Subject: Gas stick for our tool gas boxes

We build chip-making tools and need a regulator gas stick: one ready-to-fit line that takes argon, helium, nitrogen or oxygen from the house supply, lets a fitter set the pressure by hand and shows it, with a purge branch that he can shut. We use 1,000 a year and aim at a build cost of €900.

The supply varies from 10 to 17.2 bar, and the inlet side must pass a 26 bar proof test. Delivery runs from zero to 6 bar, settable to within 0.1 bar. It may sag by 1 bar at 200 standard litres of nitrogen a minute, and drift by 0.5 bar over the supply's range. The gas may meet no rubber, grease or screw thread, and no metal rougher than Ra 0.4 µm. We leak test with helium.

Both ends are in-line 1/2 inch female face seals, 254 ±1 mm over the sealing faces, with their axis 16 mm above our mounting surface. Two M6 screws hold the regulator from below, 36 mm apart across the line. Some tools hold it in a 3 mm front panel instead, with an M42×1 nut. The purge end is a 1/4 inch male face seal, capped. Keep within 155 mm above the surface and 3 kg, so that one person can fit it.

Either knob should need 2 N·m at most. The purge branch must go from open to shut within one turn and show its state at a glance. The display runs on 24 V DC, sends 0 to 10 V to our controller, and must be exchangeable without opening the gas path. Expect −26 to 74 °C, transport included.

You are a precision machining and tube welding shop with one clean-room bench. We will pay for small single-cavity moulds, nothing larger.

## Design

**What the gas and the fitter ask**

The inlet side works at 17.2 bar and is proofed at 26. The outlet side normally sees 6 bar, but a leaking regulator seat would let it climb to 17.2 bar, so its pieces must survive that. I size the spring for 6.9 bar to leave margin. The fitter's hand gives 2 N·m.

**Fitting everything into 254 mm**

1. *A welded line.* End glands, regulator, sensor block and tee take 199 mm, which leaves 55 mm for tubes. Two separable face-seal joints between them would need four 25.4 mm glands, or 102 mm. A drilled 40 × 40 mm steel bar of full length would weigh about 3 kg before any regulator is added. Butt-welded 12.7 mm tube fits the length and the mass.

2. *Order along the gas.* Inlet, regulator, pressure sensor, purge tee, outlet. The sensor sits after the regulator because the fitter sets the delivered pressure. The regulator is the heaviest unit and stands over the two M6 screws.

3. *Purge valve on a riser, knob to the side.* The branch rises from the tee through the valve to the capped port. Pointed straight forward, the knob's rim would be 19 mm from the display along the line. Turned 40° towards the outlet, it is 48 mm away. The price is that the knob reaches about 8 mm past the outlet's sealing face, some 46 mm above the mounting surface.

**Holding pressure with no sliding seal**

4. *Diaphragm and seat together.* A piston would need a rubber seal in the gas, so a metal diaphragm senses the outlet. Supply pressure pushes the poppet shut, so delivery rises as the supply falls. The seat seals on a ring between 8 and 9 mm diameter, at most 64 mm². The diaphragm works on about 1,160 mm². Over a 7.2 bar fall the drift is 7.2 × 64 / 1,160 = 0.4 bar. A 12 mm seat bore would give at least 0.7 bar and fail. A balanced poppet would need another seal in the gas.

5. *Lift.* The poppet opens 0.8 mm: π × 8 × 0.8 × cos 20° = 19 mm². At 10 bar supply, 200 L/min needs only about 2.2 mm², or 0.1 mm of lift.

6. *Spring and screw.* 6.9 bar on 1,160 mm² is 800 N, and the poppet adds about 90 N. A 174 N/mm spring gives that in five turns of an M10×1 stem. One turn is about 1.5 bar, so 0.1 bar is 24°, or 10 mm at the rim of the 46 mm knob. Backed out 1.5 turns, the spring is free and the regulator shuts.

7. *Stops.* A nut on the stem meets the bush at 6.9 bar. It can be set a turn either way on test, and the knob's hub locks it. The diaphragm plate stops after 0.8 mm downward. It has 0.5 mm upward, so that the poppet can follow the plastic seat as it sets. The clamp plate is hollowed to back the diaphragm's arch under overpressure.

8. *No thread in the gas.* The PFA seat lies under a threadless holder, whose rim the clamp plate holds down. The holder's web springs on the seat with about 1.4 kN (estimate). Proof pressure on the full 19 mm pocket lifts with 0.74 kN. How much preload the PFA loses by creep at 74 °C has to be tested.

9. *Metal-to-metal rim.* An M64×1.5 clamp nut at 225 N·m gives about 22 kN. The diaphragm's rim is pinched on a ring only 0.5 mm wide, about 85 mm², at some 250 MPa.

**Shutting and showing the purge branch**

10. Two stacked 0.12 mm domes seal the stem from the gas, where a packed stem would slide in it. Half a turn of an M8×1 stem flattens them 0.5 mm onto a PCTFE ring. The dome is 0.8 mm high, so it springs back. A curved window in the knob stands over a fixed flag when the valve is open.

**Reading pressure without a dead leg**

11. Gas runs straight through the sensor block, and the cell sits over a short 8 mm side passage. A gauge on a long branch would trap air and give no signal. The display plugs onto a bayonet connector, outside the gas.

**Where the money goes**

12. The €900 aim keeps electropolished 316L to the pieces that touch gas. Bonnets, clamp nuts and plates are free-cutting 303. The sensor cell is bought, because developing one would not pay at 1,000 a year.

13. *Panel mounting.* The M42×1 thread starts 2 mm above the bonnet's step, so a 3 mm panel clamps. The barrel above is 40.5 mm, and the nut passes over it. The 46 mm knob has to come off first, so its cap pries out to reach a locknut.

**How each family is made**

- Regulator and valve bodies, tee, sensor block: turned and milled from 316L bar, electropolished. Passages must be reachable by a drill from outside.
- Tubes: cut from stock and faced square for butt welds.
- Glands, male fitting, poppet, seat holder, plug: turned 316L, electropolished. Sensor housing and its head: turned 316L, passivated.
- Nuts, bonnets, stems, plates, bush: turned, the hexagon nuts from hexagon bar; other flats are milled. Running threads pair unlike metals: 303 in bronze, and silvered 17-4PH in 303.
- Seats, poppet guide, valve button: turned from plastic rod, with a light grip.
- Diaphragms: blanked and pressed from hard C-22 strip, so their forms stay shallow.
- Springs: coiled, with closed ends.
- Two knobs, knob cap, shipping cap: small injection moulds, with draft. The brass hubs are moulded into the knobs.
- Display case: stainless with round corners, drawn if the buyer pays for the dies, otherwise folded and welded. Lid: milled aluminium.
- Gasket, flag, knob disc, display pane: cut from sheet. Circuit boards: etched and reflowed.

**Bought:** sensor cell, four-pin receptacle and plug, cable gland, standard nuts, washers, screws, spacers and retaining clip.

**Assembly**

1. Clean the wetted pieces and slide the end nuts on.
2. Weld the line and branch with bare bodies, because weld heat would spoil the plastic seats.
3. Weld in the cell, fit the amplifier, then close the housing.
4. From above, drop in poppet spring, poppet, seat, holder with guide, diaphragm, clamp plate, diaphragm plate, range spring and button.
5. Fit the bonnet with bush and stem, torque the clamp nut, then add stop nut, knob and cap.
6. Stake in the valve seat, stack the domes, and fit bonnet, nut, flag and knob.
7. Plug on the display case, wire it and close the lid.
8. Proof, leak test, set zero and span, take the knob off to set the stop nut and refit it, then cap the ports.

**Check against the brief**

- 254 ±1 mm, in line: nominal 254; to be tested, since seven welds shrink.
- Axis height, M6 screws, panel nut, face seals: met as drawn, with 16 mm, 36 mm apart, M42×1, and 1/2 inch female and 1/4 inch male.
- Height 155 mm: met, 136.8 with the knob backed fully out, or 137.8 with the stop nut set highest.
- Mass 3 kg: met, 2.6 estimated.
- Zero to 6 bar: met by calculation, 6.9 at five turns.
- Setting to 0.1 bar: 24° of turn by calculation; friction is to be tested.
- Sag 1 bar: about 0.5 estimated at 10 bar supply; to be tested.
- Drift 0.5 bar: met by calculation, 0.4.
- Proof at 26 bar: to be tested. Only the inlet side may see it, because the sensor cell bears 24 bar.
- Outlet side at 17.2 bar: within the cell's 24; the diaphragm is to be tested.
- Oxygen: not shown. Ignition of the plastics under a sudden 17.2 bar, and the cleaning, have to be tested before release.
- No rubber, grease or thread in the gas: met. Roughness and helium leak: to be tested.
- 2 N·m: about 1.0 at the regulator and 1.1 at the valve, with friction of 0.15; to be tested.
- Purge within one turn: met, half a turn with an unworn seat, and 0.8 of a turn after 0.3 mm of wear, which brings the seat down to the steel lip round it.
- Purge state at a glance: missed. When shut, bare metal still fills half the window's width, and beyond 0.13 mm of seat wear the flag's wide half shows again. That half must be coloured and made narrower.
- 24 V, 0 to 10 V: to be tested. Display exchange: met.
- −26 to 74 °C: to be tested.
- Single-cavity moulds: met, four small ones. The display case needs drawing dies as well, so it must be folded and welded from sheet unless the buyer pays for them.
- €900 at 1,000 a year: not costed. Prices, and the hours on the one clean-room bench, have to be worked out. The 303 dry parts and the bought cell serve it.

Weak spots, open until the buyer agrees to what they ask of him:

- With the axis 16 mm up, the end nuts clear the surface but a spanner has no full swing. A stand-off under the regulator would lift the axis off its 16 mm, so the mounting surface must end, or be cut out, from 10 mm inside each sealing face outwards.
- Removing the knob frees the stop nut, so the upper limit must be checked again.
- A front panel lies 60 mm above the base, so it must end short of the display's connector or have openings for it and the purge branch.

Still open:

- No relief valve protects the tool if the regulator seat leaks, so this need is missed. Before release, the tool's line after the outlet must be given a rubber-free one, piped to a safe vent, unless every part there is rated for 17.2 bar. Its set pressure has to be worked out, above 7.3 bar (6.9, and 0.4 of drift as the supply falls) and below the rating of the weakest part, and so has its capacity. With the poppet stuck wide open at 17.2 bar, about 200 × 19 / 2.2 × 18.2 / 11 = 2,900 L/min of nitrogen would pass (estimate, the last two figures in bar absolute).
- Room for the spanner at the end nuts is missed until the buyer agrees to the edge or cut-out in his mounting surface. Its width and depth have to be worked out from his 27 mm spanner.
- The model ends where the tool begins: it shows no relief valve, no mounting surface with its edge or cut-out, and no front panel.

design.py (build123d, millimetres) builds the pieces and their assembly, and ends with product, the parts list, where each made piece names the folder of its shop programs. Part 1 of 2:

FILE: design.py
"""Regulator gas stick: inlet, regulator, transducer with display, purge branch, outlet."""
from collections import namedtuple
from math import cos, radians, sin, tan

from build123d import *


Thread = namedtuple("Thread", "d pitch lo hi relief", defaults=[None])
Nut = namedtuple("Nut", "flats length wall bore thread")
Stem = namedtuple("Stem", "thread collar square hub hub_d end")
UP = (Align.CENTER, Align.CENTER, Align.MIN)
DRAFT = tan(radians(1))
WETTED, DRY, FOIL, BRIGHT = "stainless steel 316L", "stainless steel 303", "nickel alloy C-22", "stainless steel"
FOIL_TEMPER = "cold-rolled to half its thickness, yield 1200 MPa or more"

# Line: tube 1/2 x 0.049 in, branch 1/4 x 0.035 in. The regulator's axis is x = 0.
LENGTH, LINE_Z, INLET_X, SENSOR_X = 254, 16, 71, -80.5
TUBE_D, TUBE_BORE, BRANCH_D, BRANCH_BORE = 12.7, 10.2, 6.35, 4.6
TEE, TEE_RUN, TEE_RISE, BRANCH_L = 14.3, 15.9, 13.5, 14  # an orbital weld head needs stubs of 6.35
MOAT, MOAT_DEPTH = 2.2, 1.5  # groove round each weld lip of the two bodies

# Face seal 1/2 female (7/8-14 UNF) at the ends, face seal 1/4 (9/16-18 UNF) on the branch
BEAD_H, BEAD_R, END_BEAD, PURGE_BEAD = 0.4, 1, 14.5, 7.85
GLAND_L, GLAND_HEAD, GLAND_NECK, COLLAR_D, COLLAR_BACK = 25.4, 18.8, 15.2, 20.1, 5
NUT_PILOT, LEAK_D, LEAK_Z, NUT_BACK = 9.5, 2.2, 8.3, 33.7
END_NUT = Nut(27, 22.4, 3.2, 15.5, Thread(22.23, 1.814, NUT_PILOT, 22.4))
CAP_NUT = Nut(19.05, 20.6, 3.1, 9.1, Thread(14.29, 1.411, NUT_PILOT, 20.6))
MALE_L, MALE_NOSE, MALE_FLATS, MALE_HEX, MALE_HEX_L = 22, 12.2, 15.88, 15.7, 4.5
MALE_THREAD = CAP_NUT.thread._replace(lo=-12.7, hi=-4.8)
GASKET_D, GASKET_BORE, GASKET_T, BITE = 11.9, 5.6, 0.7, 0.04  # both beads bite into the gasket
PLUG_HEAD, PLUG_L, CLIP_Z, CLIP_D, CLIP_T = 4.8, 10.4, 8.4, 6, 0.7
PLUG_RECESS, PLUG_RECESS_DEPTH = 5, 1
DUST_L, DUST_WALL, DUST_BEAD = 6.4, 0.8, 0.2

# Regulator body and clamp nut
BODY_D, BODY_SHOULDER, BODY_FLATS, BODY_FLAT_H, PORT_X = 67, 30.5, 55, 6, 32.8
BODY_THREAD = Thread(64, 1.5, 33.5, 46, 61.6)
MOUNT_PITCH, MOUNT_D, MOUNT_DEPTH = 36, 6, 10  # two M6 in the base
CLAMP_NUT_Z, CLAMP_NUT_D, CLAMP_NUT_H, CLAMP_NUT_FLATS, CLAMP_NUT_FLAT_Z = 31, 74, 27, 70, 14.5
CLAMP_NUT_THREAD = BODY_THREAD._replace(lo=0, hi=18, relief=64.3)

# Regulator's wetted inside
LEDGE_Z, ROOM_D, ROOM_Z, OUTLET_X, OUTLET_D = 44, 53, 36.5, -18, 8
INLET_DEPTH, OUTLET_DEPTH = 29, 19.5
SEAT_D, SEAT_BORE, SEAT_T, SEAT_Z, SEAT_LAND, SEAT_BITE = 19, 8, 3, 26, 0.5, 0.25
CHAMBER_D, CHAMBER_Z, POCKET_D, POCKET_Z, WELL_D, WELL_Z = 15, 9, 10, 5, 25, 30.8
HOLDER_BORE, HOLDER_RECESS, WEB_Z, WEB_T, GUIDE_D, GUIDE_FLANGE = 10, 6.5, 9.5, 2.5, 7, 1.5
FLOW_HOLES, FLOW_D, FLOW_Z, SENSE_HOLES, SENSE_D = 4, 4, 4, 6, 5
POPPET_D, POPPET_HEAD, PIN_D, STROKE, OVERTRAVEL = 10.6, 2.5, 4, 0.8, 0.5
CONE_RISE = tan(radians(20))
DIAPHRAGM_D, DIAPHRAGM_T, DIAPHRAGM_RISE, WAVE_IN, WAVE_OUT, WAVE_H = 57, 0.18, 0.5, 32, 49.2, 0.6

# Bonnet, measured from the clamp plate
BONNET_Z, BONNET_H, BONNET_D, FLANGE_T, STEP_D, STEP_H, NECK_D = 48, 55.5, 40.5, 5, 53.5, 12, 31
BONNET_FLATS, BONNET_FLAT_Z = 37, 32.5
PANEL_THREAD = Thread(42, 1, 14, 26, 40.4)  # takes a panel nut M42 x 1, whose core of 40.9 passes the barrel
BONNET_BORE, CEILING, VENT_D, VENT_Z = 27, 50, 2, 29

# Loading of the diaphragm: 5 turns on 174 N/mm give 890 N, for 6.9 bar on 1160 mm2 and 90 N on the poppet
PLATE_D, PLATE_FLANGE, SPRING_Z, SPRING_SPIGOT, BUTTON_T, BUSH_D, BUSH_FLANGE, SET_TURNS = 35, 39, 51, 14, 3, 14, 3, 5
BACK_TURNS = 1.5  # frees even a long spring, so that the regulator shuts off
STOP_NUT_H, STOP_SET = 5, 1  # at 6.9 bar the stop nut is run down on the bush, within 1 either way; the hub locks it
CUP_D, HUB_PROUD, HUB_NOSE = 6, 0.8, 0.5
RANGE_SPRING = dict(wire=4.5, outer=23.5, active_coils=3.5, free_length=37.1, fitted_length=37)
POPPET_SPRING = dict(wire=1.2, outer=9.6, active_coils=6, free_length=25, fitted_length=SEAT_Z - POPPET_HEAD - POCKET_Z)
STEM = Stem(Thread(10, 1, 5.5, 23.5, 8.6), 4, 7, 7, 13, Thread(6, 1, 31.5, 42, 4.6))
BUSH_THREAD = STEM.thread._replace(lo=-BUSH_FLANGE, hi=BONNET_H - CEILING + 0.5)

# Blue knob, measured from its skirt's rim
KNOB_Z, KNOB_D, KNOB_H, SKIRT_D, KNOB_PARTING, FLUTES = 96.8, 46, 38.5, 38, 14, 6
KNOB_CAP_D, KNOB_CAP_T, KNOB_MOUTH = 37.6, 2, 36.6
ARM_X, ARM_W, ARM_ROOT, ARM_TIP, BARB, BARB_L, CATCH_Z = 14, 10, 2.2, 1.6, 0.5, 2, 1.2
NOTCH_W, NOTCH_DEPTH = 6, 2

# Purge valve, measured along its stem from the ports' axis
VALVE_Z, VALVE_TURN, VALVE_SQUARE, VALVE_CORNERS, VALVE_BACK, VALVE_FRONT = 65, 40, 30, 37, -11, 11
VALVE_THREAD = Thread(26, 1, 13, 21, 24.4)
VALVE_NUT_Z, VALVE_NUT_D, VALVE_NUT_H, VALVE_NUT_FLATS, VALVE_NUT_FLAT_Z = 12.5, 30, 23, 25.4, 13
VALVE_NUT_SHOULDER, VALVE_NUT_COLLAR = 18.5, 24.5
VALVE_NUT_THREAD = VALVE_THREAD._replace(lo=0, hi=9, relief=26.3)
WHEEL_Z, WHEEL_D, WHEEL_H, DISC_D, DISC_T = 38.5, 37, 18.5, 27.5, 0.5
WINDOW_R, WINDOW_W, WINDOW_ARC = 10, 4.6, 60
VALVE_LEDGE, VALVE_FLOOR, VALVE_OFFSET, VALVE_OUTLET, LIP_D = 19, 17.5, 7.8, 4, 11.2
LINE_DEPTH, PURGE_DEPTH, THROAT_END = 14.5, 9.9, -2.5
DOME_D, DOME_SPAN, DOME_H, DOME_T, PLIES = 22.5, 20, 0.8, 0.12, 2
VALVE_SHUT, VALVE_RESERVE = 180, 0.6  # the seat ends the stroke; the stem can follow it so much further
RING_D, RING_NECK, RING_Z, RING_SQUEEZE, THRUST_D, THRUST_T = 9.6, 9.1, 16.5, 0.06, 10, 4
VALVE_FLANGE, VALVE_NECK, NOSE_D, NOSE_Z, FLAG_D, FLAG_T, VALVE_VENT_Z = 4.8, 20, 17.5, 33, 26, 1, 24
HUB_WELL, NECK_FLATS, NECK_FLAT_Z = 15.5, 18, 17
VALVE_STEM = Stem(Thread(8, 1, 5, 18, 6.6), 3, 5, 6.5, 10, Thread(4, 0.7, 25.2, 31.7, 3))

# Transducer, measured up from the line
BLOCK_L, BLOCK_W, BLOCK_H, BLOCK_RUN, BOSS_D, BOSS_H = 27, 21, 14, 25.4, 20.8, 10.5
HOUSING_D, HOUSING_L, HOUSING_SCREW_Z, HOUSING_SCREWS, HEAD_H = 21.3, 20, 14, (-28, 92, 212), 2
HOUSING_BORE, SPIGOT_H, HEAD_SPIGOT, HEAD_ROOM, HEAD_BORE = 18, 12, 8.5, 13, 11
CELL_Z, CELL_D, CELL_T, CELL_BORE, CELL_LIP, TAP_D = 13, 15, 5, 13, 1, 8
AMP_D, AMP_T, AMP_Z, CELL_PINS = 17, 1, 19, [(x, y) for y in (-5, 5) for x in (-4, 4)]
AMP_PADS = [(x, 5) for x in (-1.6, 0, 1.6)]
COUPLING_Z, COUPLING_D, COUPLING_L, KNURL_D, KNURL_BANDS, KNURL_TEETH = 35.3, 18.6, 18.7, 19.8, (7.2, 11.6), 36
BAYONET_Z, BAYONET_TURN = 5.5, 40

# Display
CASE_Z, CASE_TURN, CASE, CASE_H, CASE_T, CASE_R = 72.5, -20, 37.5, 38, 1, 3.2
LID, LID_T, LID_R, SIDE_SCREW_Y, SIDE_SCREW_Z = 38, 1.5, 2.5, -12.5, -4.5
BOARD_SCREWS = [(-8, -14), (8, 14)]
LUG_T, LUG_W, LUG_H, SIGHT, PANE = 3.3, 6, 7.5, (23, 11), (27, 15, 1)
TRIMMERS, TRIMMER_HOLE = [(0, -13), (7, -13)], 3  # zero and span
BOARD, SPACER_L, GLAND_Z = (28, 34, 1.6), 6, 13
PLUG_THREAD, CABLE_THREAD, CABLE_D = Thread(11.11, 0.907, 0, 5), Thread(8, 1, -6, 0), 4
PLUG_HOLE, CABLE_HOLE = 11.3, 8.2
SCREW_D, SCREW_HEAD, SCREW_CLEAR, SCREW_CORE = 2, 4.5, 2.2, 1.6

# Sizes that follow from those above
OUTLET_END = INLET_X - LENGTH
TEE_X = OUTLET_END + GLAND_L + TEE_RUN
INLET_L = INLET_X - GLAND_L - PORT_X
OUTLET_L = -PORT_X - SENSOR_X - BLOCK_RUN
LINK_L = SENSOR_X - BLOCK_RUN - TEE_X - TEE_RUN
STUB_Z = LINE_Z + TEE_RISE + BRANCH_L
STUB_L = VALVE_Z - VALVE_SQUARE / 2 - STUB_Z
PURGE_Z = VALVE_Z + VALVE_SQUARE / 2 + MALE_L
HOLDER_Z = SEAT_Z + SEAT_T
GUIDE_L = WEB_Z + WEB_T - HOLDER_RECESS
CLAMP_Z = LEDGE_Z + DIAPHRAGM_T
PLATE_Z = CLAMP_Z + DIAPHRAGM_RISE
BUTTON_Z = SPRING_Z + RANGE_SPRING["fitted_length"]
STEM_Z = BONNET_Z + CEILING - BUSH_FLANGE - STEM.collar - BACK_TURNS * STEM.thread.pitch
HUB_Z = STEM_Z + STEM.thread.hi + STOP_SET
KNOB_WEB = HUB_Z + HUB_NOSE - KNOB_Z
ARM_L = KNOB_H - KNOB_CAP_T - KNOB_WEB - CATCH_Z + BARB_L + 0.1
CLAMP_NUT_SEAT = BONNET_Z + FLANGE_T - CLAMP_NUT_Z
VALVE_BONNET_Z = VALVE_LEDGE + PLIES * DOME_T
VALVE_STEM_Z = VALVE_BONNET_Z + DOME_H + THRUST_T
VALVE_NUT_SEAT = VALVE_BONNET_Z + VALVE_FLANGE - VALVE_NUT_Z
VALVE_STROKE = VALVE_STEM.thread.pitch * VALVE_SHUT / 360
VALVE_BONNET_THREAD = VALVE_STEM.thread._replace(
    lo=DOME_H + THRUST_T + VALVE_STEM.collar, hi=DOME_H + THRUST_T + VALVE_STEM.thread.hi - VALVE_STROKE - VALVE_RESERVE)
RING_H = VALVE_LEDGE + DOME_H - VALVE_STROKE + RING_SQUEEZE - RING_Z
RING_SHOULDER = VALVE_LEDGE - 0.7 - RING_Z
WHEEL_HUB, WHEEL_ROOF = VALVE_STEM_Z + VALVE_STEM.thread.hi - WHEEL_Z, WHEEL_H - DISC_T - 2
HEAD_Z = BOSS_H + HOUSING_L
SPIGOT_D = HOUSING_BORE - 0.06
LUG_X = CASE / 2 - CASE_T - 0.15 - LUG_T / 2


def minor(thread):
    return thread.d - 1.0825 * thread.pitch


def half_section(*corners):
    """Sketch to revolve, through (diameter, z). A third number rounds that corner, or chamfers it if negative."""
    with BuildSketch(Plane.XZ) as sketch:
        Polygon(*[(d / 2, z) for d, z, *_ in corners], align=None)
        for d, z, size in (c for c in corners if len(c) == 3):
            corner = sketch.vertices().sort_by_distance((d / 2, z))[0]
            (fillet if size > 0 else chamfer)(corner, abs(size))
    return sketch.sketch.face()


def foil_section(line, thickness):
    """Sketch to revolve: foil whose underside follows the line."""
    with BuildSketch(Plane.XZ) as sketch:
        with BuildLine():
            add(line)
            offset(amount=thickness, side=Side.LEFT)
        make_face()
    return sketch.sketch.face()


def flats(across, z, height, count=2, turn=0):
    """What a cutter takes off to leave spanner flats."""
    with BuildPart() as cut:
        with Locations((0, 0, z)), PolarLocations(across / 2, count, turn):
            Box(10, across, height, align=(Align.MIN, Align.CENTER, Align.MIN))
    return cut.part


def bead(d):
    """The round sealing bead of a face seal, its crest at z = 0."""
    with BuildPart() as ring:
        with Locations((0, 0, -BEAD_R)):
            Torus(d / 2, BEAD_R)
    return ring.part


def drilled(d, depth):
    """A blind hole down from z = 0, with the point of a 140 degree drill."""
    with BuildPart() as hole:
        revolve(half_section((0, 0), (d, 0), (d, -depth), (0, -depth - d / 2 * tan(radians(20)))))
    return hole.part


def weld_port(d, bore, depth):
    """A passage whose mouth is a lip of the tube's own section, for a butt weld without a crevice."""
    with BuildPart() as port:
        revolve(half_section((0, 0), (d, 0), (d, -MOAT_DEPTH), (d + 2 * MOAT, -MOAT_DEPTH), (d + 2 * MOAT, 2), (0, 2)))
        add(drilled(bore, depth))
    return port.part


def make_tube(length, d=TUBE_D, bore=TUBE_BORE):
    with BuildPart() as tube:
        Cylinder(d / 2, length, align=UP)
        Hole(bore / 2)
    return tube.part


def make_spring(wire, outer, fitted_length, **coils):
    return make_tube(fitted_length, outer, outer - 2 * wire)


# ---- Line


def make_gland():
    with BuildPart() as gland:
        revolve(half_section(
            (TUBE_BORE, -BEAD_H), (GLAND_HEAD, -BEAD_H, -0.5), (GLAND_HEAD, -3.7), (COLLAR_D, -3.7, -0.2),
            (COLLAR_D, -COLLAR_BACK), (GLAND_NECK, -COLLAR_BACK), (GLAND_NECK, -12), (TUBE_D, -14),
            (TUBE_D, -GLAND_L), (TUBE_BORE, -GLAND_L)))
        add(bead(END_BEAD))
    return gland.part


def make_female_nut(nut):
    """The thread runs out into a plain bore of its core size, which centres gland and gasket."""
    corners, collar, d, core = nut.flats * 1.16, nut.flats - 0.4, nut.thread.d, minor(nut.thread)
    bevel = (corners - collar) / 2 * tan(radians(30))
    with BuildPart() as female:
        with BuildSketch():
            RegularPolygon(nut.flats / 2, 6, major_radius=False)
        extrude(amount=nut.length)
        revolve(half_section(
            (nut.bore, 0, -0.3), (collar, 0, -0.6), (collar, 3.2), (corners, 3.2 + bevel),
            (corners, nut.length - bevel), (collar, nut.length), (d, nut.length), (d, NUT_PILOT),
            (core, NUT_PILOT), (core, nut.wall), (nut.bore, nut.wall)), mode=Mode.INTERSECT)
        with Locations(Pos(0, 0, LEAK_Z) * Rot(90, 0, 0)):  # leak test holes
            Hole(LEAK_D / 2)
    return female.part


def make_shipping_cap():
    out, flare = COLLAR_D + 2 * DUST_WALL - 0.2, 2 * DRAFT * DUST_L
    with BuildPart() as cap:  # a bead snaps behind the gland's collar
        revolve(half_section(
            (0, 0), (COLLAR_D - 0.1, 0, 0.4), (COLLAR_D + 0.05, -COLLAR_BACK), (COLLAR_D - 2 * DUST_BEAD, -COLLAR_BACK - 0.4),
            (COLLAR_D + 0.3, -DUST_L), (out + 0.9, -DUST_L), (out + 0.8, 0.8 - DUST_L),
            (out + flare, 1.2 - DUST_L), (out, DUST_WALL, 1), (0, DUST_WALL)))
    return cap.part


def make_tee():
    """The run lies along z, the branch along x."""
    with BuildPart() as tee:
        Box(TEE, TEE, TEE)
        Cylinder(TUBE_D / 2, 2 * TEE_RUN)
        with Locations(Plane.YZ):
            Cylinder(BRANCH_D / 2, TEE_RISE, align=UP)
            Cylinder(BRANCH_BORE / 2, TEE_RISE, align=UP, mode=Mode.SUBTRACT)
        Hole(TUBE_BORE / 2)
    return tee.part


def make_male_fitting():
    t, back = MALE_THREAD, -MALE_HEX - MALE_HEX_L
    with BuildPart() as male:
        revolve(half_section(
            (BRANCH_BORE, -BEAD_H), (MALE_NOSE, -BEAD_H, -0.3), (MALE_NOSE, t.hi), (t.d, t.hi - 1), (t.d, t.lo),
            (MALE_NOSE, t.lo), (MALE_NOSE, -MALE_HEX), (15.4, -MALE_HEX), (18.4, -MALE_HEX - 0.8),
            (18.4, back + 0.8), (15.4, back), (BRANCH_D, back), (BRANCH_D, -MALE_L), (BRANCH_BORE, -MALE_L)))
        add(flats(MALE_FLATS, back, MALE_HEX_L, 6, 30), mode=Mode.SUBTRACT)
        add(bead(PURGE_BEAD))
    return male.part


def make_blanking_plug():
    groove = -CLIP_Z - CLIP_T - 0.05
    with BuildPart() as plug:  # head, collar and neck of a face seal 1/4 gland
        revolve(half_section(
            (0, -BEAD_H), (11.4, -BEAD_H, -0.5), (11.4, -3.6), (12.65, -3.6, -0.2), (12.65, -PLUG_HEAD),
            (8.9, -PLUG_HEAD), (8.9, 0.7 - CLIP_Z), (8, 0.3 - CLIP_Z),
            (8, -CLIP_Z), (CLIP_D, -CLIP_Z), (CLIP_D, groove), (8, groove), (8, -PLUG_L, -0.3), (0, -PLUG_L)))
        add(bead(PURGE_BEAD))
        Hole(PLUG_RECESS / 2, PLUG_RECESS_DEPTH)  # recess inside the bead
    return plug.part


# ---- Regulator

FLOW_SEATS = [p * Pos(0, 0, FLOW_Z) * Rot(0, 90, 0) for p in PolarLocations(SEAT_D / 2, FLOW_HOLES)]


def make_regulator_body():
    t, nest = BODY_THREAD, DIAPHRAGM_D + 0.2
    with BuildPart() as body:
        revolve(half_section(
            (0, 0), (BODY_D, 0, -0.8), (BODY_D, BODY_SHOULDER), (t.relief, BODY_SHOULDER), (t.relief, t.lo),
            (t.d, t.lo), (t.d, t.hi, -1), (nest, t.hi, -0.3), (nest, LEDGE_Z), (ROOM_D, LEDGE_Z, 0.3), (ROOM_D, ROOM_Z, 0.8),
            (WELL_D, ROOM_Z, 0.8), (WELL_D, WELL_Z, 0.8), (SEAT_D, WELL_Z, -0.3),
            (SEAT_D, SEAT_Z), (CHAMBER_D, SEAT_Z), (CHAMBER_D, CHAMBER_Z), (POCKET_D, CHAMBER_Z),
            (POCKET_D, POCKET_Z), (0, POCKET_Z)))
        add(flats(BODY_FLATS, 0, BODY_FLAT_H, turn=90), mode=Mode.SUBTRACT)
        with Locations(Pos(PORT_X, 0, LINE_Z) * Rot(0, 90, 0)):  # inlet, to under the seat
            add(weld_port(TUBE_D, TUBE_BORE, INLET_DEPTH), mode=Mode.SUBTRACT)
        with Locations(Pos(-PORT_X, 0, LINE_Z) * Rot(0, -90, 0)):  # outlet, from under the diaphragm
            add(weld_port(TUBE_D, TUBE_BORE, OUTLET_DEPTH), mode=Mode.SUBTRACT)
        with Locations((OUTLET_X, 0, ROOM_Z)):
            add(drilled(OUTLET_D, ROOM_Z - LINE_Z), mode=Mode.SUBTRACT)
        with Locations(Rot(180, 0, 0)), GridLocations(0, MOUNT_PITCH, 1, 2):
            add(drilled(MOUNT_D - 1, MOUNT_DEPTH + 3), mode=Mode.SUBTRACT)
            Hole(MOUNT_D / 2, MOUNT_DEPTH)
    return body.part


def make_poppet():
    """Its 140 degree cone meets the seat at z = 0; the pin reaches the diaphragm."""
    pin, top, spigot, cone = PIN_D - 0.15, LEDGE_Z + DIAPHRAGM_RISE - SEAT_Z, 6.8, SEAT_BORE + 2 * SEAT_LAND
    with BuildPart() as poppet:
        revolve(half_section(
            (0, top), (pin, top, 0.8), (pin, (cone - pin) / 2 * CONE_RISE, 1), (POPPET_D, (cone - POPPET_D) / 2 * CONE_RISE),
            (POPPET_D, -POPPET_HEAD), (spigot, -POPPET_HEAD), (spigot, -8.5, -0.6), (0, -8.5)))
    return poppet.part


def make_regulator_seat():
    with BuildPart() as seat:  # the holder's bead sinks into it
        revolve(half_section(
            (SEAT_BORE, SEAT_LAND * CONE_RISE), (SEAT_BORE + 2 * SEAT_LAND, 0), (SEAT_D - 0.1, 0, -0.4),
            (SEAT_D - 0.1, SEAT_T), (SEAT_BORE, SEAT_T)))
    return seat.part


def make_seat_holder():
    """Threadless: the clamp plate holds its rim down inside the seal, and its web springs on the seat with 1.4 kN."""
    hub, rim, top, floor = SEAT_D - 0.1, ROOM_D - 1, LEDGE_Z - HOLDER_Z, WEB_Z + WEB_T
    with BuildPart() as holder:
        revolve(half_section(
            (HOLDER_BORE, 0), (15.2, 0), (15.8, -SEAT_BITE), (17, -SEAT_BITE), (17.6, SEAT_BITE), (hub, SEAT_BITE, -0.2),
            (hub, WEB_Z, 1.5), (rim, WEB_Z, -1.5), (rim, top), (WAVE_OUT, top, 0.4), (WAVE_OUT, floor, 0.8),
            (GUIDE_D, floor, -0.3), (GUIDE_D, HOLDER_RECESS), (HOLDER_BORE, HOLDER_RECESS)))
        with Locations(*FLOW_SEATS):
            Hole(FLOW_D / 2, SEAT_D / 2 - FLOW_D)
        with PolarLocations(-OUTLET_X, SENSE_HOLES):  # outlet pressure reaches the diaphragm
            Hole(SENSE_D / 2)
    return holder.part


def make_poppet_guide():
    d = GUIDE_D + 0.06
    with BuildPart() as guide:  # keeps steel from rubbing on steel in the gas
        revolve(half_section(
            (PIN_D, -GUIDE_L), (d, -GUIDE_L, -0.3), (d, 0), (9, 0), (9, GUIDE_FLANGE), (PIN_D, GUIDE_FLANGE)))
    return guide.part


def make_regulator_diaphragm():
    inner, outer = (WAVE_IN / 2, DIAPHRAGM_RISE), (WAVE_OUT / 2, 0)
    with BuildLine() as underside:  # one convolution arches away from the gas, which loads it in tension
        Line((0, DIAPHRAGM_RISE), inner)
        SagittaArc(inner, outer, WAVE_H)
        Line(outer, (DIAPHRAGM_D / 2, 0))
        fillet(underside.vertices().sort_by(Axis.X)[1:3], 2.5)
    with BuildPart() as diaphragm:
        revolve(foil_section(underside.line, DIAPHRAGM_T))
    return diaphragm.part


def make_clamp_plate():
    """Its hollow backs the convolution under overpressure."""
    top, bore, hollow = BONNET_Z - CLAMP_Z, PLATE_D + 0.3, DIAPHRAGM_RISE + WAVE_H
    with BuildPart() as plate:  # a narrow land seals the diaphragm's rim, at 225 N m on the clamp nut
        revolve(half_section(
            (WAVE_OUT, 0, 2.5), (ROOM_D + 1.6, 0), (ROOM_D + 2.2, 0.3), (DIAPHRAGM_D, 0.3, -0.3),
            (DIAPHRAGM_D, top, -0.4), (bore, top, -0.4), (bore, hollow, 0.4), (42.8, hollow, 15)))
    return plate.part


def make_diaphragm_plate():
    stop, top = BONNET_Z + STROKE - PLATE_Z, SPRING_Z - PLATE_Z
    with BuildPart() as plate:  # its flange ends the stroke both ways
        revolve(half_section(
            (0, 0), (PLATE_D, 0, 1.8), (PLATE_D, stop), (PLATE_FLANGE, stop), (PLATE_FLANGE, top, -0.3),
            (SPRING_SPIGOT, top), (SPRING_SPIGOT, top + 4, -0.8), (0, top + 4)))
    return plate.part


def make_spring_button():
    d = BONNET_BORE - 0.3
    with BuildPart() as button:
        revolve(half_section(
            (0, -4), (SPRING_SPIGOT, -4, -0.8), (SPRING_SPIGOT, 0), (d, 0, -0.3), (d, BUTTON_T, -0.3), (0, BUTTON_T)))
        with Locations((0, 0, BUTTON_T)):  # greased cup for the stem's tip
            Hole(CUP_D / 2, BUTTON_Z + BUTTON_T - STEM_Z)
    return button.part


def make_bonnet():
    t, nest, stop = PANEL_THREAD, DIAPHRAGM_D + 0.2, SPRING_Z + OVERTRAVEL - BONNET_Z
    with BuildPart() as bonnet:
        revolve(half_section(
            (nest, -1), (61.5, -1, -0.3), (61.5, FLANGE_T, -0.3), (STEP_D, FLANGE_T), (STEP_D, STEP_H, -1),
            (t.relief, STEP_H), (t.relief, t.lo), (t.d, t.lo), (t.d, t.hi - 0.5), (BONNET_D, t.hi), (BONNET_D, 42),
            (NECK_D, 44.5), (NECK_D, BONNET_H, -1), (BUSH_D, BONNET_H), (BUSH_D, CEILING, -0.5), (BONNET_BORE, CEILING),
            (BONNET_BORE, stop, -0.3), (PLATE_FLANGE + 1, stop), (PLATE_FLANGE + 1, 0), (nest, 0)))
        add(flats(BONNET_FLATS, BONNET_FLAT_Z, 15), mode=Mode.SUBTRACT)
        with Locations(Pos(0, BONNET_D / 2, VENT_Z) * Rot(-90, 0, 0)):  # vent
            Hole(VENT_D / 2, 9)
    return bonnet.part


def make_stem_bush():
    t, d = BUSH_THREAD, BUSH_D + 0.04
    with BuildPart() as bush:  # pressed in from below, so that the spring loads its flange
        revolve(half_section((t.d, t.lo), (19, t.lo), (19, 0, -0.3), (d, 0), (d, t.hi, -0.4), (t.d, t.hi)))
    return bush.part


def make_stem(stem, foot):
    """Above its foot: relief, running thread, square for the knob, thread for the nut."""
    t, end, top = stem.thread, stem.end, stem.thread.hi + stem.hub - HUB_PROUD
    with BuildPart() as spindle:
        revolve(half_section(
            *foot, (t.relief, stem.collar), (t.relief, t.lo), (t.d, t.lo), (t.d, t.hi - 0.8), (t.relief, t.hi),
            (t.relief, top), (end.relief, top), (end.relief, end.lo), (end.d, end.lo), (end.d, end.hi, -0.6), (0, end.hi)))
        add(flats(stem.square, t.hi, stem.hub, 4), mode=Mode.SUBTRACT)
    return spindle.part


def make_adjusting_stem():
    return make_stem(STEM, [(0, 0), (5.6, 0, 1), (5.6, 2), (14, 2, -0.3), (14, STEM.collar)])


def make_ring_nut(d, height, thread, seat, bore, crown, across, flat_z):
    """A round nut with two flats, whose inner shoulder draws a bonnet down."""
    with BuildPart() as nut:
        revolve(half_section(
            (thread.d, 0), (d, 0, -0.6), *crown, (bore, height, -0.3), (bore, seat, -0.3),
            (thread.relief, seat), (thread.relief, thread.hi), (thread.d, thread.hi)))
        add(flats(across, flat_z, height), mode=Mode.SUBTRACT)
    return nut.part


def make_clamp_nut():
    return make_ring_nut(CLAMP_NUT_D, CLAMP_NUT_H, CLAMP_NUT_THREAD, CLAMP_NUT_SEAT, STEP_D + 0.6,
                         [(CLAMP_NUT_D, CLAMP_NUT_H, -1.5)], CLAMP_NUT_FLATS, CLAMP_NUT_FLAT_Z)


def fluted(d, depth, radius, parting, height):
    """The outline of a fluted grip, drafted both ways from the parting."""
    with BuildSketch() as outline:
        Circle(d / 2 + 0.1)
        with PolarLocations(d / 2 - depth + radius, FLUTES, 180 / FLUTES):
            Circle(radius, mode=Mode.SUBTRACT)
        fillet(outline.vertices(), 3)
    levels = [Pos(0, 0, z) * scale(outline.face(), 1 - DRAFT * max(2 * (z - parting), 4 * (parting - z)) / d) for z in sorted({0, parting, height})]
    with BuildPart() as grip:
        loft(levels, ruled=True)
    return grip.part


def make_hub(stem):
    """The knurled insert of a knob: it takes the stem's square."""
    with BuildPart() as hub:
        Cylinder(stem.hub_d / 2, stem.hub, align=UP)
        Box(stem.square + 0.06, stem.square + 0.06, stem.hub, align=UP, mode=Mode.SUBTRACT)
    return hub.part


def make_regulator_knob():
    web, ledge, boss = KNOB_WEB, KNOB_H - KNOB_CAP_T, KNOB_WEB - HUB_NOSE + STEM.hub
    top = KNOB_D - 2 * DRAFT * (KNOB_H - KNOB_PARTING)
    with BuildPart() as knob:
        revolve(half_section(
            (STEM.hub_d, web), (34.8, web, 0.5), (35.4, 0), (SKIRT_D - 0.2, 0, 0.5), (SKIRT_D, 9), (KNOB_D - 0.1, 11.5, 3),
            (KNOB_D, KNOB_PARTING), (top, KNOB_H, 3.5), (KNOB_CAP_D + 0.3, KNOB_H), (KNOB_CAP_D + 0.1, ledge),
            (KNOB_MOUTH, ledge), (KNOB_MOUTH - 0.6, web + 2.5, 0.8), (19.2, web + 2.5, 0.8), (19, boss), (STEM.hub_d, boss)))
        add(fluted(KNOB_D, 2.7, 9, KNOB_PARTING, KNOB_H), mode=Mode.INTERSECT)
        with Locations((0, 0, web)), PolarLocations(ARM_X - ARM_TIP, 2):  # stepped windows for the cap's barbs
            Box(2 * ARM_TIP, ARM_W + 0.3, 3, align=UP, mode=Mode.SUBTRACT)
            Box(2 * ARM_TIP + 3 * BARB, ARM_W + 0.3, CATCH_Z, align=UP, mode=Mode.SUBTRACT)
    return knob.part


def make_knob_cap():
    catch = BARB_L - ARM_L
    with BuildPart() as cap:  # two arms snap into the knob's web; the barbs' backs slope at 45 degrees and let go
        with BuildSketch(Plane.XZ), Locations((ARM_X, 0)):
            Polygon((0, 0), (-ARM_ROOT, 0), (-ARM_TIP, -ARM_L), (-0.2, -ARM_L), (BARB, catch - BARB), (0, catch), align=None)
        extrude(amount=ARM_W / 2, both=True)
        mirror(about=Plane.YZ)
        revolve(half_section((0, KNOB_CAP_T), (KNOB_CAP_D - 0.1, KNOB_CAP_T, 0.4), (KNOB_CAP_D, 0), (0, 0)))
        with BuildSketch(), Locations((0, KNOB_CAP_D / 2)):  # pry notch
            RectangleRounded(NOTCH_W, 2 * NOTCH_DEPTH, 0.8)
        extrude(amount=KNOB_CAP_T, mode=Mode.SUBTRACT)
    return cap.part


# ---- Purge valve


def make_valve_body(staked=True):
    """The ports lie along x: the line's side leads to the seat, the purge side to the offset passage."""
    t, half, shoulder = VALVE_THREAD, VALVE_SQUARE / 2, RING_Z + RING_SHOULDER
    # A ring punch stakes the pocket's edge over the seat's shoulder
    lip = [(LIP_D, VALVE_LEDGE - 0.4), (RING_D + 0.3, VALVE_LEDGE), (RING_NECK, VALVE_LEDGE), (RING_NECK, shoulder + 0.3),
           (RING_D, shoulder + 0.05)] if staked else [(LIP_D, VALVE_LEDGE), (RING_D, VALVE_LEDGE)]
    with BuildPart() as body:
        revolve(half_section(
            (0, VALVE_BACK), (VALVE_SQUARE - 0.4, VALVE_BACK), (VALVE_CORNERS, VALVE_BACK + 2), (VALVE_CORNERS, VALVE_FRONT - 3),
            (VALVE_SQUARE - 0.4, VALVE_FRONT), (t.relief, VALVE_FRONT), (t.relief, t.lo), (t.d, t.lo), (t.d, t.hi, -0.7),
            (DOME_D + 0.2, t.hi), (DOME_D + 0.2, VALVE_LEDGE), (DOME_SPAN, VALVE_LEDGE), (DOME_SPAN, VALVE_FLOOR),
            (LIP_D, VALVE_FLOOR), *lip, (RING_D, RING_Z), (0, RING_Z)))
        add(flats(VALVE_SQUARE, VALVE_BACK, VALVE_FRONT - VALVE_BACK, 4), mode=Mode.SUBTRACT)
        with Locations((0, 0, RING_Z)):
            add(drilled(BRANCH_BORE, RING_Z - THROAT_END), mode=Mode.SUBTRACT)
        with Locations((VALVE_OFFSET, 0, VALVE_FLOOR)):
            add(drilled(VALVE_OUTLET, VALVE_FLOOR), mode=Mode.SUBTRACT)
        with Locations(Pos(-half, 0, 0) * Rot(0, -90, 0)):
            add(weld_port(BRANCH_D, BRANCH_BORE, LINE_DEPTH), mode=Mode.SUBTRACT)
        with Locations(Pos(half, 0, 0) * Rot(0, 90, 0)):
            add(weld_port(BRANCH_D, BRANCH_BORE, PURGE_DEPTH), mode=Mode.SUBTRACT)
    return body.part


def make_valve_seat():
    d = RING_D + 0.06
    with BuildPart() as seat:  # its face of 44 mm2, hooped by the body's lip, bears a hand's full torque
        revolve(half_section(
            (BRANCH_BORE, 0), (d, 0, -0.3), (d, RING_SHOULDER), (RING_NECK, RING_SHOULDER + 0.3),
            (RING_NECK, RING_H, 0.2), (BRANCH_BORE, RING_H)))
    return seat.part


def make_valve_diaphragm():
    with BuildLine() as underside:
        TangentArc((0, DOME_H), (DOME_SPAN / 2, 0), tangent=(1, 0))
        Line((DOME_SPAN / 2, 0), (DOME_D / 2, 0))
    with BuildPart() as diaphragm:
        revolve(foil_section(underside.line, DOME_T))
    return diaphragm.part


def make_valve_button():
    d = THRUST_D - 0.15
    with BuildPart() as button:  # crowned, so that the dome rolls over it
        revolve(half_section((0, 0), (6.4, 0, 30), (d, 0.15, 0.3), (d, THRUST_T, -0.5), (0, THRUST_T)))
    return button.part


def make_valve_bonnet():
    t, top = VALVE_BONNET_THREAD, NOSE_Z + FLAG_T
    with BuildPart() as bonnet:  # a narrow land seals the dome's rim, at 40 N m on the nut
        revolve(half_section(
            (DOME_SPAN + 0.2, 0), (DOME_SPAN + 1.4, 0), (DOME_D, 0.4),
            (DOME_D, 2.2), (24.5, 2.2, -0.3), (24.5, VALVE_FLANGE, -0.3),
            (VALVE_NECK, VALVE_FLANGE), (VALVE_NECK, NOSE_Z), (NOSE_D, NOSE_Z), (NOSE_D, top), (HUB_WELL, top), (HUB_WELL, t.hi),
            (t.d, t.hi), (t.d, t.lo), (THRUST_D, t.lo), (THRUST_D, DOME_H - 0.05)))
        add(flats(NECK_FLATS, NECK_FLAT_Z, top), mode=Mode.SUBTRACT)  # held by these while the nut is tightened
        with Locations(Pos(0, -VALVE_NECK / 2, VALVE_VENT_Z) * Rot(90, 0, 0)):  # vent
            Hole(VENT_D / 2, 4)
    return bonnet.part


def make_valve_stem():
    return make_stem(VALVE_STEM, [(0, 0), (THRUST_D - 0.4, 0, -1), (THRUST_D - 0.4, VALVE_STEM.collar)])


def make_valve_nut():
    crown = [(VALVE_NUT_D, VALVE_NUT_SHOULDER, 1.5), (VALVE_NUT_COLLAR, VALVE_NUT_SHOULDER + 0.5), (VALVE_NUT_COLLAR, VALVE_NUT_H, -0.5)]
    return make_ring_nut(VALVE_NUT_D, VALVE_NUT_H, VALVE_NUT_THREAD, VALVE_NUT_SEAT, VALVE_NECK + 0.3, crown,
                         VALVE_NUT_FLATS, VALVE_NUT_FLAT_Z)


def window(width):
    """The curved slot through which the flag is seen."""
    with BuildLine() as middle:
        CenterArc((0, 0), WINDOW_R, -WINDOW_ARC / 2, WINDOW_ARC)
    with BuildSketch() as slot:
        SlotArc(middle.wire(), width)
    return slot.sketch.face()


def make_valve_knob():
    hub, seat, roof, bed = WHEEL_HUB + HUB_NOSE, WHEEL_HUB + VALVE_STEM.hub, WHEEL_ROOF, WHEEL_H - DISC_T
    with BuildPart() as knob:
        revolve(half_section(
            (VALVE_STEM.hub_d, hub), (14.6, hub, 0.5), (14.9, roof), (29, roof, 1), (29.6, 0),
            (WHEEL_D, 0), (WHEEL_D - 2 * DRAFT * WHEEL_H, WHEEL_H, 3), (DISC_D + 0.3, WHEEL_H), (DISC_D + 0.2, bed),
            (11.6, bed), (11.3, seat), (VALVE_STEM.hub_d, seat)))
        add(fluted(WHEEL_D, 1.6, 30, 0, WHEEL_H), mode=Mode.INTERSECT)
        extrude(Pos(0, 0, roof) * window(WINDOW_W), bed - roof, dir=(0, 0, 1), mode=Mode.SUBTRACT)
    return knob.part


def make_knob_disc():
    with BuildPart() as disc:
        with BuildSketch():
            Circle(DISC_D / 2)
            add(window(WINDOW_W), mode=Mode.SUBTRACT)
        extrude(amount=DISC_T)
    return disc.part


def make_indicator_flag():
    with BuildPart() as flag:  # the wide half lies under the window while the valve is open
        with BuildSketch():
            Circle(FLAG_D / 2)
            split(bisect_by=Plane.YZ)
            Circle(NOSE_D / 2 + 1.3)
            Circle(NOSE_D / 2 + 0.1, mode=Mode.SUBTRACT)
        extrude(amount=FLAG_T)
    return flag.part


# ---- Transducer and display

HOUSING_SEATS = [Rot(0, 0, a) * Pos(HOUSING_D / 2 - 0.2, 0, HOUSING_SCREW_Z) * Rot(0, 90, 0) for a in HOUSING_SCREWS]
LID_SEATS = [Rot(0, 0, a) * Pos(CASE / 2, SIDE_SCREW_Y, SIDE_SCREW_Z) * Rot(0, 90, 0) for a in (0, 180)]
CABLE_SEAT = Pos(0, CASE / 2, GLAND_Z) * Rot(-90, 0, 0)


def make_sensor_block():
    """The run lies along z, the boss along x."""
    half = BLOCK_L / 2
    with BuildPart() as block:
        Box(BLOCK_H, BLOCK_W, BLOCK_L)
        revolve(half_section((0, -half), (26, -half, -2), (26, half, -2), (0, half)), mode=Mode.INTERSECT)
        Cylinder(TUBE_D / 2, 2 * BLOCK_RUN)
        with Locations(Plane.YZ):
            Cylinder(BOSS_D / 2, BOSS_H, align=UP)
            Cylinder(SPIGOT_D / 2, SPIGOT_H, align=UP)
            Cylinder(CELL_D / 2, CELL_Z, align=UP)
        with Locations(Plane.YZ.offset(CELL_Z)):  # side passage, and a lip for the cell's butt weld
            CounterBoreHole(TAP_D / 2, CELL_BORE / 2, CELL_LIP, CELL_Z)
        Hole(TUBE_BORE / 2)
    return block.part


def make_sensor_housing():
    with BuildPart() as housing:
        add(make_tube(HOUSING_L, HOUSING_D, HOUSING_BORE))
        with Locations(*HOUSING_SEATS):
            CounterSinkHole(SCREW_CLEAR / 2, SCREW_HEAD / 2, 3, 90)
    return housing.part


def make_housing_head():
    with BuildPart() as head:
        revolve(half_section(
            (HEAD_ROOM, -HEAD_SPIGOT, -0.4), (SPIGOT_D, -HEAD_SPIGOT, -0.4), (SPIGOT_D, 0), (HOUSING_D, 0), (HOUSING_D, 0.5),
            (16.5, HEAD_H), (HEAD_BORE, HEAD_H), (HEAD_BORE, 0), (HEAD_ROOM, -1)))
        with Locations((0, 0, -HOUSING_L)), Locations(*HOUSING_SEATS):
            Hole(SCREW_D / 2, 6)
    return head.part


def make_display_case():
    with BuildPart() as case:
        Box(CASE, CASE, CASE_H, align=UP)
        fillet(case.edges().filter_by_position(Axis.Z, 0, CASE_H - 1), CASE_R)
        offset(amount=-CASE_T, openings=case.faces().sort_by(Axis.Z)[-1])
        Hole(PLUG_HOLE / 2)
        with Locations(CABLE_SEAT):
            Hole(CABLE_HOLE / 2, 2)
        with Locations((0, 0, CASE_H)), Locations(*LID_SEATS):
            Hole(SCREW_CLEAR / 2, 2)
    return case.part


def make_display_lid():
    with BuildPart() as lid:
        with BuildSketch():
            RectangleRounded(LID, LID, LID_R)
            RectangleRounded(*SIGHT, LID_R, mode=Mode.SUBTRACT)
            with Locations(*TRIMMERS):
                Circle(TRIMMER_HOLE / 2, mode=Mode.SUBTRACT)
            with Locations(*BOARD_SCREWS):
                Circle(SCREW_CLEAR / 2, mode=Mode.SUBTRACT)
        extrude(amount=LID_T)
        with Locations((LUG_X, SIDE_SCREW_Y, -LUG_H), (-LUG_X, -SIDE_SCREW_Y, -LUG_H)):
            Box(LUG_T, LUG_W, LUG_H, align=UP)
        with Locations(*LID_SEATS):
            Hole(SCREW_D / 2, 6)
    return lid.part


def make_display_pane():
    with BuildPart() as pane:
        Box(*PANE, align=UP)
    return pane.part


def make_display_board():
    with BuildPart() as board:
        Box(*BOARD, align=UP)
        with Locations(*BOARD_SCREWS):
            Hole(SCREW_CLEAR / 2)
    return board.part


def make_amplifier_board():
    with BuildPart() as board:
        Cylinder(AMP_D / 2, AMP_T, align=UP)
        with Locations(*CELL_PINS):
            Hole(0.4)
    return board.part


# ---- Bought parts


def make_sensor_cell():
    standoff = AMP_Z - CELL_Z - CELL_T
    with BuildPart() as cell:
        Cylinder(CELL_D / 2, CELL_T, align=UP)
        Cylinder(CELL_BORE / 2, CELL_LIP, align=UP, mode=Mode.SUBTRACT)
        with Locations((0, 0, CELL_T)), Locations(*CELL_PINS):
            Cylinder(0.6, standoff, align=UP)
            Cylinder(0.35, standoff + AMP_T + 0.8, align=UP)
    return cell.part


def make_receptacle():
    """MIL-DTL-26482 shell 8: a barrel of 12 with three bayonet pins."""
    seat = COUPLING_Z - HEAD_Z - HEAD_H
    with BuildPart() as shell:
        revolve(half_section(
            (0, -2), (HEAD_BORE - 0.1, -2), (HEAD_BORE - 0.1, 0), (14, 0), (14, seat), (12, seat), (12, seat + 9), (0, seat + 9)))
        with Locations((0, 0, seat + BAYONET_Z)), PolarLocations(6, 3):
            Cylinder(1, 3, rotation=(0, 90, 0))
    return shell.part


def make_bayonet_plug():
    top = CASE_Z - LINE_Z - COUPLING_Z
    with BuildPart() as plug:
        revolve(half_section(
            (12.1, 0), (COUPLING_D, 0, -0.4), (COUPLING_D, COUPLING_L, -0.4), (15.5, COUPLING_L), (15.5, top),
            (PLUG_THREAD.d, top), (PLUG_THREAD.d, top + PLUG_THREAD.hi), (0, top + PLUG_THREAD.hi), (0, 9), (12.1, 9)))
        for z in KNURL_BANDS:  # two bands of diamond knurl
            revolve(half_section((18, z), (KNURL_D - 0.5, z, -0.3), (KNURL_D - 0.5, z + 3.4, -0.3), (18, z + 3.4)))
        rows = [Pos(0, 0, z + 1 + 0.7 * row) * Rot(0, 0, 180 / KNURL_TEETH * row) for z in KNURL_BANDS for row in range(3)]
        with Locations(*rows), PolarLocations(KNURL_D / 2 - 0.15, KNURL_TEETH):
            Wedge(0.95, 0.3, 0.95, 0.4, 0.4, 0.55, 0.55, rotation=(45, 0, -90))
        track = half_section((12, BAYONET_Z - 1), (15.4, BAYONET_Z - 1), (15.4, BAYONET_Z + 1.1), (12, BAYONET_Z + 1.1))
        for a in (0, 120, 240):  # bayonet tracks
            revolve(Rot(0, 0, a - BAYONET_TURN) * track, revolution_arc=BAYONET_TURN, mode=Mode.SUBTRACT)
        with PolarLocations(6.6, 3, -BAYONET_TURN):
            Box(2.2, 2.3, BAYONET_Z + 1.1, align=UP, mode=Mode.SUBTRACT)
        with Locations((0, 0, BAYONET_Z)), PolarLocations(8, 3):  # the pins lock behind sight holes
            Cylinder(1.03, 5, rotation=(0, 90, 0), mode=Mode.SUBTRACT)
    return plug.part


def make_hex_nut(d, across, height):
    with BuildPart() as nut:
        with BuildSketch():
            RegularPolygon(across / 2, 6, major_radius=False)
            Circle(d / 2, mode=Mode.SUBTRACT)
        extrude(amount=height)
    return nut.part


def make_locknut(d, across, hexagon, height):
    with BuildPart() as nut:
        add(make_hex_nut(d, across, hexagon))
        revolve(half_section((d, hexagon), (0.94 * across, hexagon), (0.8 * across, height), (d, height)))
    return nut.part


def make_cable_gland():
    t = CABLE_THREAD
    with BuildPart() as gland:
        revolve(half_section((CABLE_D, t.lo), (t.d, t.lo), (t.d, 4), (11, 4), (11, 12, 2.5), (CABLE_D, 12)))
        add(make_hex_nut(t.d, 11, 3))
    return gland.part


def make_socket_screw(length, *head):
    top = head[0][1]
    with BuildPart() as screw:
        revolve(half_section((0, top), *head, (SCREW_D, -length, -0.2), (0, -length)))
        with BuildSketch(Plane.XY.offset(top)):
            RegularPolygon(0.65, 6, major_radius=False)
        extrude(amount=-0.9, mode=Mode.SUBTRACT)
    return screw.part


def make_clip():
    with BuildPart() as clip:
        add(make_tube(CLIP_T, 12, CLIP_D))
        with Locations((CLIP_D, 0)):
            Box(2 * CLIP_D, 5.2, 2, mode=Mode.SUBTRACT)
    return clip.part


def threads(male=(), female=()):
    return [{"male": t in male, "d": t.d, "pitch": t.pitch, "from": [0, 0, t.lo], "to": [0, 0, t.hi]} for t in (*male, *female)]


def point(place, x=0, y=0, z=0):
    return list((place * Pos(x, y, z)).position)

if __name__ == "__main__":
    right, left = Rot(0, 90, 0), Rot(0, -90, 0)
    ends = [Pos(INLET_X, 0, LINE_Z) * right, Pos(OUTLET_END, 0, LINE_Z) * left]
    stem_way = Vector(-sin(radians(VALVE_TURN)), -cos(radians(VALVE_TURN)), 0)
    valve = Plane((TEE_X, 0, VALVE_Z), x_dir=(0, 0, 1), z_dir=stem_way).location
    wheel = valve * Rot(0, 0, -42)
    knob = Rot(0, 0, 19)
    blank = Pos(TEE_X, 0, PURGE_Z + GASKET_T - 2 * BITE) * Rot(180, 0, 0)
    sensor = Pos(SENSOR_X, 0, LINE_Z)
    bayonet = sensor * Rot(0, 0, -10)
    case = Pos(SENSOR_X, 0, CASE_Z) * Rot(0, 0, CASE_TURN)
    lid = case * Pos(0, 0, CASE_H)
    board = lid * Pos(0, 0, -SPACER_L - BOARD[2])
    gland, end_nut, shipping_cap = make_gland(), make_female_nut(END_NUT), make_shipping_cap()
    sunk_screw = make_socket_screw(4, (4.48, 0), (SCREW_D, -1.24))
    board_screw = make_socket_screw(12, (4, 1, 0.3), (4, 0), (SCREW_D, 0))
    low_screw = make_socket_screw(4, (4, 0.5, 0.2), (4, 0), (SCREW_D, 0))  # the wall is too thin to countersink

    assembly = Compound(children=[
        Pos(0, 0, 0) * make_regulator_body(),  # Regulator body-1
        Pos(PORT_X, 0, LINE_Z) * right * make_tube(INLET_L),  # Inlet tube-1
        Pos(-PORT_X, 0, LINE_Z) * left * make_tube(OUTLET_L),  # Outlet tube-1
        sensor * left * make_sensor_block(),  # Sensor block-1
        Pos(TEE_X + TEE_RUN, 0, LINE_Z) * right * make_tube(LINK_L),  # Link tube-1
        Pos(TEE_X, 0, LINE_Z) * left * make_tee(),  # Tee-1
        *[end * gland for end in ends],  # Gland
        *[end * Pos(0, 0, -NUT_BACK) * Rot(0, 0, a) * end_nut for end, a in zip(ends, (-50, 24))],  # End nut
        *[end * shipping_cap for end in ends],  # Shipping cap
        Pos(TEE_X, 0, LINE_Z + TEE_RISE) * make_tube(BRANCH_L, BRANCH_D, BRANCH_BORE),  # Branch tube-1
        Pos(TEE_X, 0, STUB_Z) * make_tube(STUB_L, BRANCH_D, BRANCH_BORE),  # Valve stub-1
        Pos(TEE_X, 0, PURGE_Z) * Rot(0, 0, -10) * make_male_fitting(),  # Male fitting-1
        Pos(TEE_X, 0, PURGE_Z - BITE) * make_tube(GASKET_T, GASKET_D, GASKET_BORE),  # Gasket-1
        blank * make_blanking_plug(),  # Blanking plug-1
        blank * Pos(0, 0, -PLUG_HEAD - CAP_NUT.wall) * make_female_nut(CAP_NUT),  # Cap nut-1
        blank * Pos(0, 0, -CLIP_Z - CLIP_T) * Rot(0, 0, -90) * make_clip(),  # Retaining clip-1
        Pos(0, 0, POCKET_Z) * make_spring(**POPPET_SPRING),  # Poppet spring-1
        Pos(0, 0, SEAT_Z) * make_poppet(),  # Poppet-1
        Pos(0, 0, SEAT_Z) * make_regulator_seat(),  # Regulator seat-1
        Pos(0, 0, HOLDER_Z) * make_seat_holder(),  # Seat holder-1
        Pos(0, 0, HOLDER_Z + WEB_Z + WEB_T) * make_poppet_guide(),  # Poppet guide-1
        Pos(0, 0, LEDGE_Z) * make_regulator_diaphragm(),  # Regulator diaphragm-1
        Pos(0, 0, CLAMP_Z) * make_clamp_plate(),  # Clamp plate-1
        Pos(0, 0, PLATE_Z) * make_diaphragm_plate(),  # Diaphragm plate-1
        Pos(0, 0, SPRING_Z) * make_spring(**RANGE_SPRING),  # Range spring-1
        Pos(0, 0, BUTTON_Z) * make_spring_button(),  # Spring button-1
        Pos(0, 0, BONNET_Z) * make_bonnet(),  # Bonnet-1
        Pos(0, 0, BONNET_Z + CEILING) * make_stem_bush(),  # Stem bush-1
        knob * Pos(0, 0, STEM_Z) * make_adjusting_stem(),  # Adjusting stem-1
        Pos(0, 0, CLAMP_NUT_Z) * Rot(0, 0, -68) * make_clamp_nut(),  # Clamp nut-1
        Pos(0, 0, HUB_Z - STOP_NUT_H) * make_hex_nut(STEM.thread.d, 16, STOP_NUT_H),  # Stop nut-1
        knob * Pos(0, 0, HUB_Z) * make_hub(STEM),  # Regulator hub-1
        knob * Pos(0, 0, KNOB_Z) * make_regulator_knob(),  # Regulator knob-1
        Pos(0, 0, HUB_Z + STEM.hub) * make_tube(1.6, 12, 6.4),  # Knob washer-1
        Pos(0, 0, HUB_Z + STEM.hub + 1.6) * make_locknut(6, 10, 5.2, 7),  # Knob locknut-1
        knob * Pos(0, 0, KNOB_Z + KNOB_H - KNOB_CAP_T) * make_knob_cap(),  # Knob cap-1
        valve * make_valve_body(),  # Valve body-1
        valve * Pos(0, 0, RING_Z) * make_valve_seat(),  # Valve seat-1
        *[valve * Pos(0, 0, VALVE_LEDGE + n * DOME_T) * make_valve_diaphragm() for n in range(PLIES)],  # Valve diaphragm
        valve * Pos(0, 0, VALVE_BONNET_Z + DOME_H) * make_valve_button(),  # Valve button-1
        valve * Pos(0, 0, VALVE_BONNET_Z) * make_valve_bonnet(),  # Valve bonnet-1
        wheel * Pos(0, 0, VALVE_STEM_Z) * make_valve_stem(),  # Valve stem-1
        valve * Pos(0, 0, VALVE_NUT_Z) * make_valve_nut(),  # Valve nut-1
        wheel * Pos(0, 0, VALVE_BONNET_Z + NOSE_Z) * make_indicator_flag(),  # Indicator flag-1
        wheel * Pos(0, 0, WHEEL_Z + WHEEL_HUB) * make_hub(VALVE_STEM),  # Valve hub-1
        wheel * Pos(0, 0, WHEEL_Z) * make_valve_knob(),  # Valve knob-1
        wheel * Pos(0, 0, VALVE_STEM_Z + VALVE_STEM.thread.hi + VALVE_STEM.hub) * make_tube(0.8, 9, 4.3),  # Stem washer-1
        wheel * Pos(0, 0, VALVE_STEM_Z + VALVE_STEM.thread.hi + VALVE_STEM.hub + 0.8) * make_locknut(4, 7, 3.2, 5),  # Stem nut-1
        wheel * Pos(0, 0, WHEEL_Z + WHEEL_H - DISC_T) * make_knob_disc(),  # Knob disc-1
        sensor * Pos(0, 0, CELL_Z) * make_sensor_cell(),  # Sensor cell-1
        sensor * Pos(0, 0, AMP_Z) * make_amplifier_board(),  # Amplifier board-1
        sensor * Pos(0, 0, BOSS_H) * make_sensor_housing(),  # Sensor housing-1
        sensor * Pos(0, 0, HEAD_Z) * make_housing_head(),  # Housing head-1
        *[sensor * Pos(0, 0, BOSS_H) * seat * sunk_screw for seat in HOUSING_SEATS],  # Housing screw
        bayonet * Pos(0, 0, HEAD_Z + HEAD_H) * make_receptacle(),  # Receptacle-1
        bayonet * Pos(0, 0, COUPLING_Z) * make_bayonet_plug(),  # Bayonet plug-1
        case * make_display_case(),  # Display case-1
        case * Pos(0, 0, CASE_T) * make_hex_nut(PLUG_THREAD.d, 14.3, 3),  # Jam nut-1
        case * CABLE_SEAT * make_cable_gland(),  # Cable gland-1
        case * CABLE_SEAT * Pos(0, 0, -CASE_T - 4) * make_hex_nut(CABLE_THREAD.d, 13, 4),  # Cable gland nut-1
        lid * make_display_lid(),  # Display lid-1
        lid * Pos(0, 0, -PANE[2]) * make_display_pane(),  # Display pane-1
        board * make_display_board(),  # Display board-1
        *[lid * Pos(x, y, -SPACER_L) * make_tube(SPACER_L, 4, 2.2) for x, y in BOARD_SCREWS],  # Spacer
        *[lid * Pos(x, y, LID_T) * board_screw for x, y in BOARD_SCREWS],  # Board screw
        *[board * Pos(x, y, -1.6) * make_hex_nut(SCREW_D, 4, 1.6) for x, y in BOARD_SCREWS],  # Board nut
        *[lid * seat * low_screw for seat in LID_SEATS],  # Lid screw
    ])
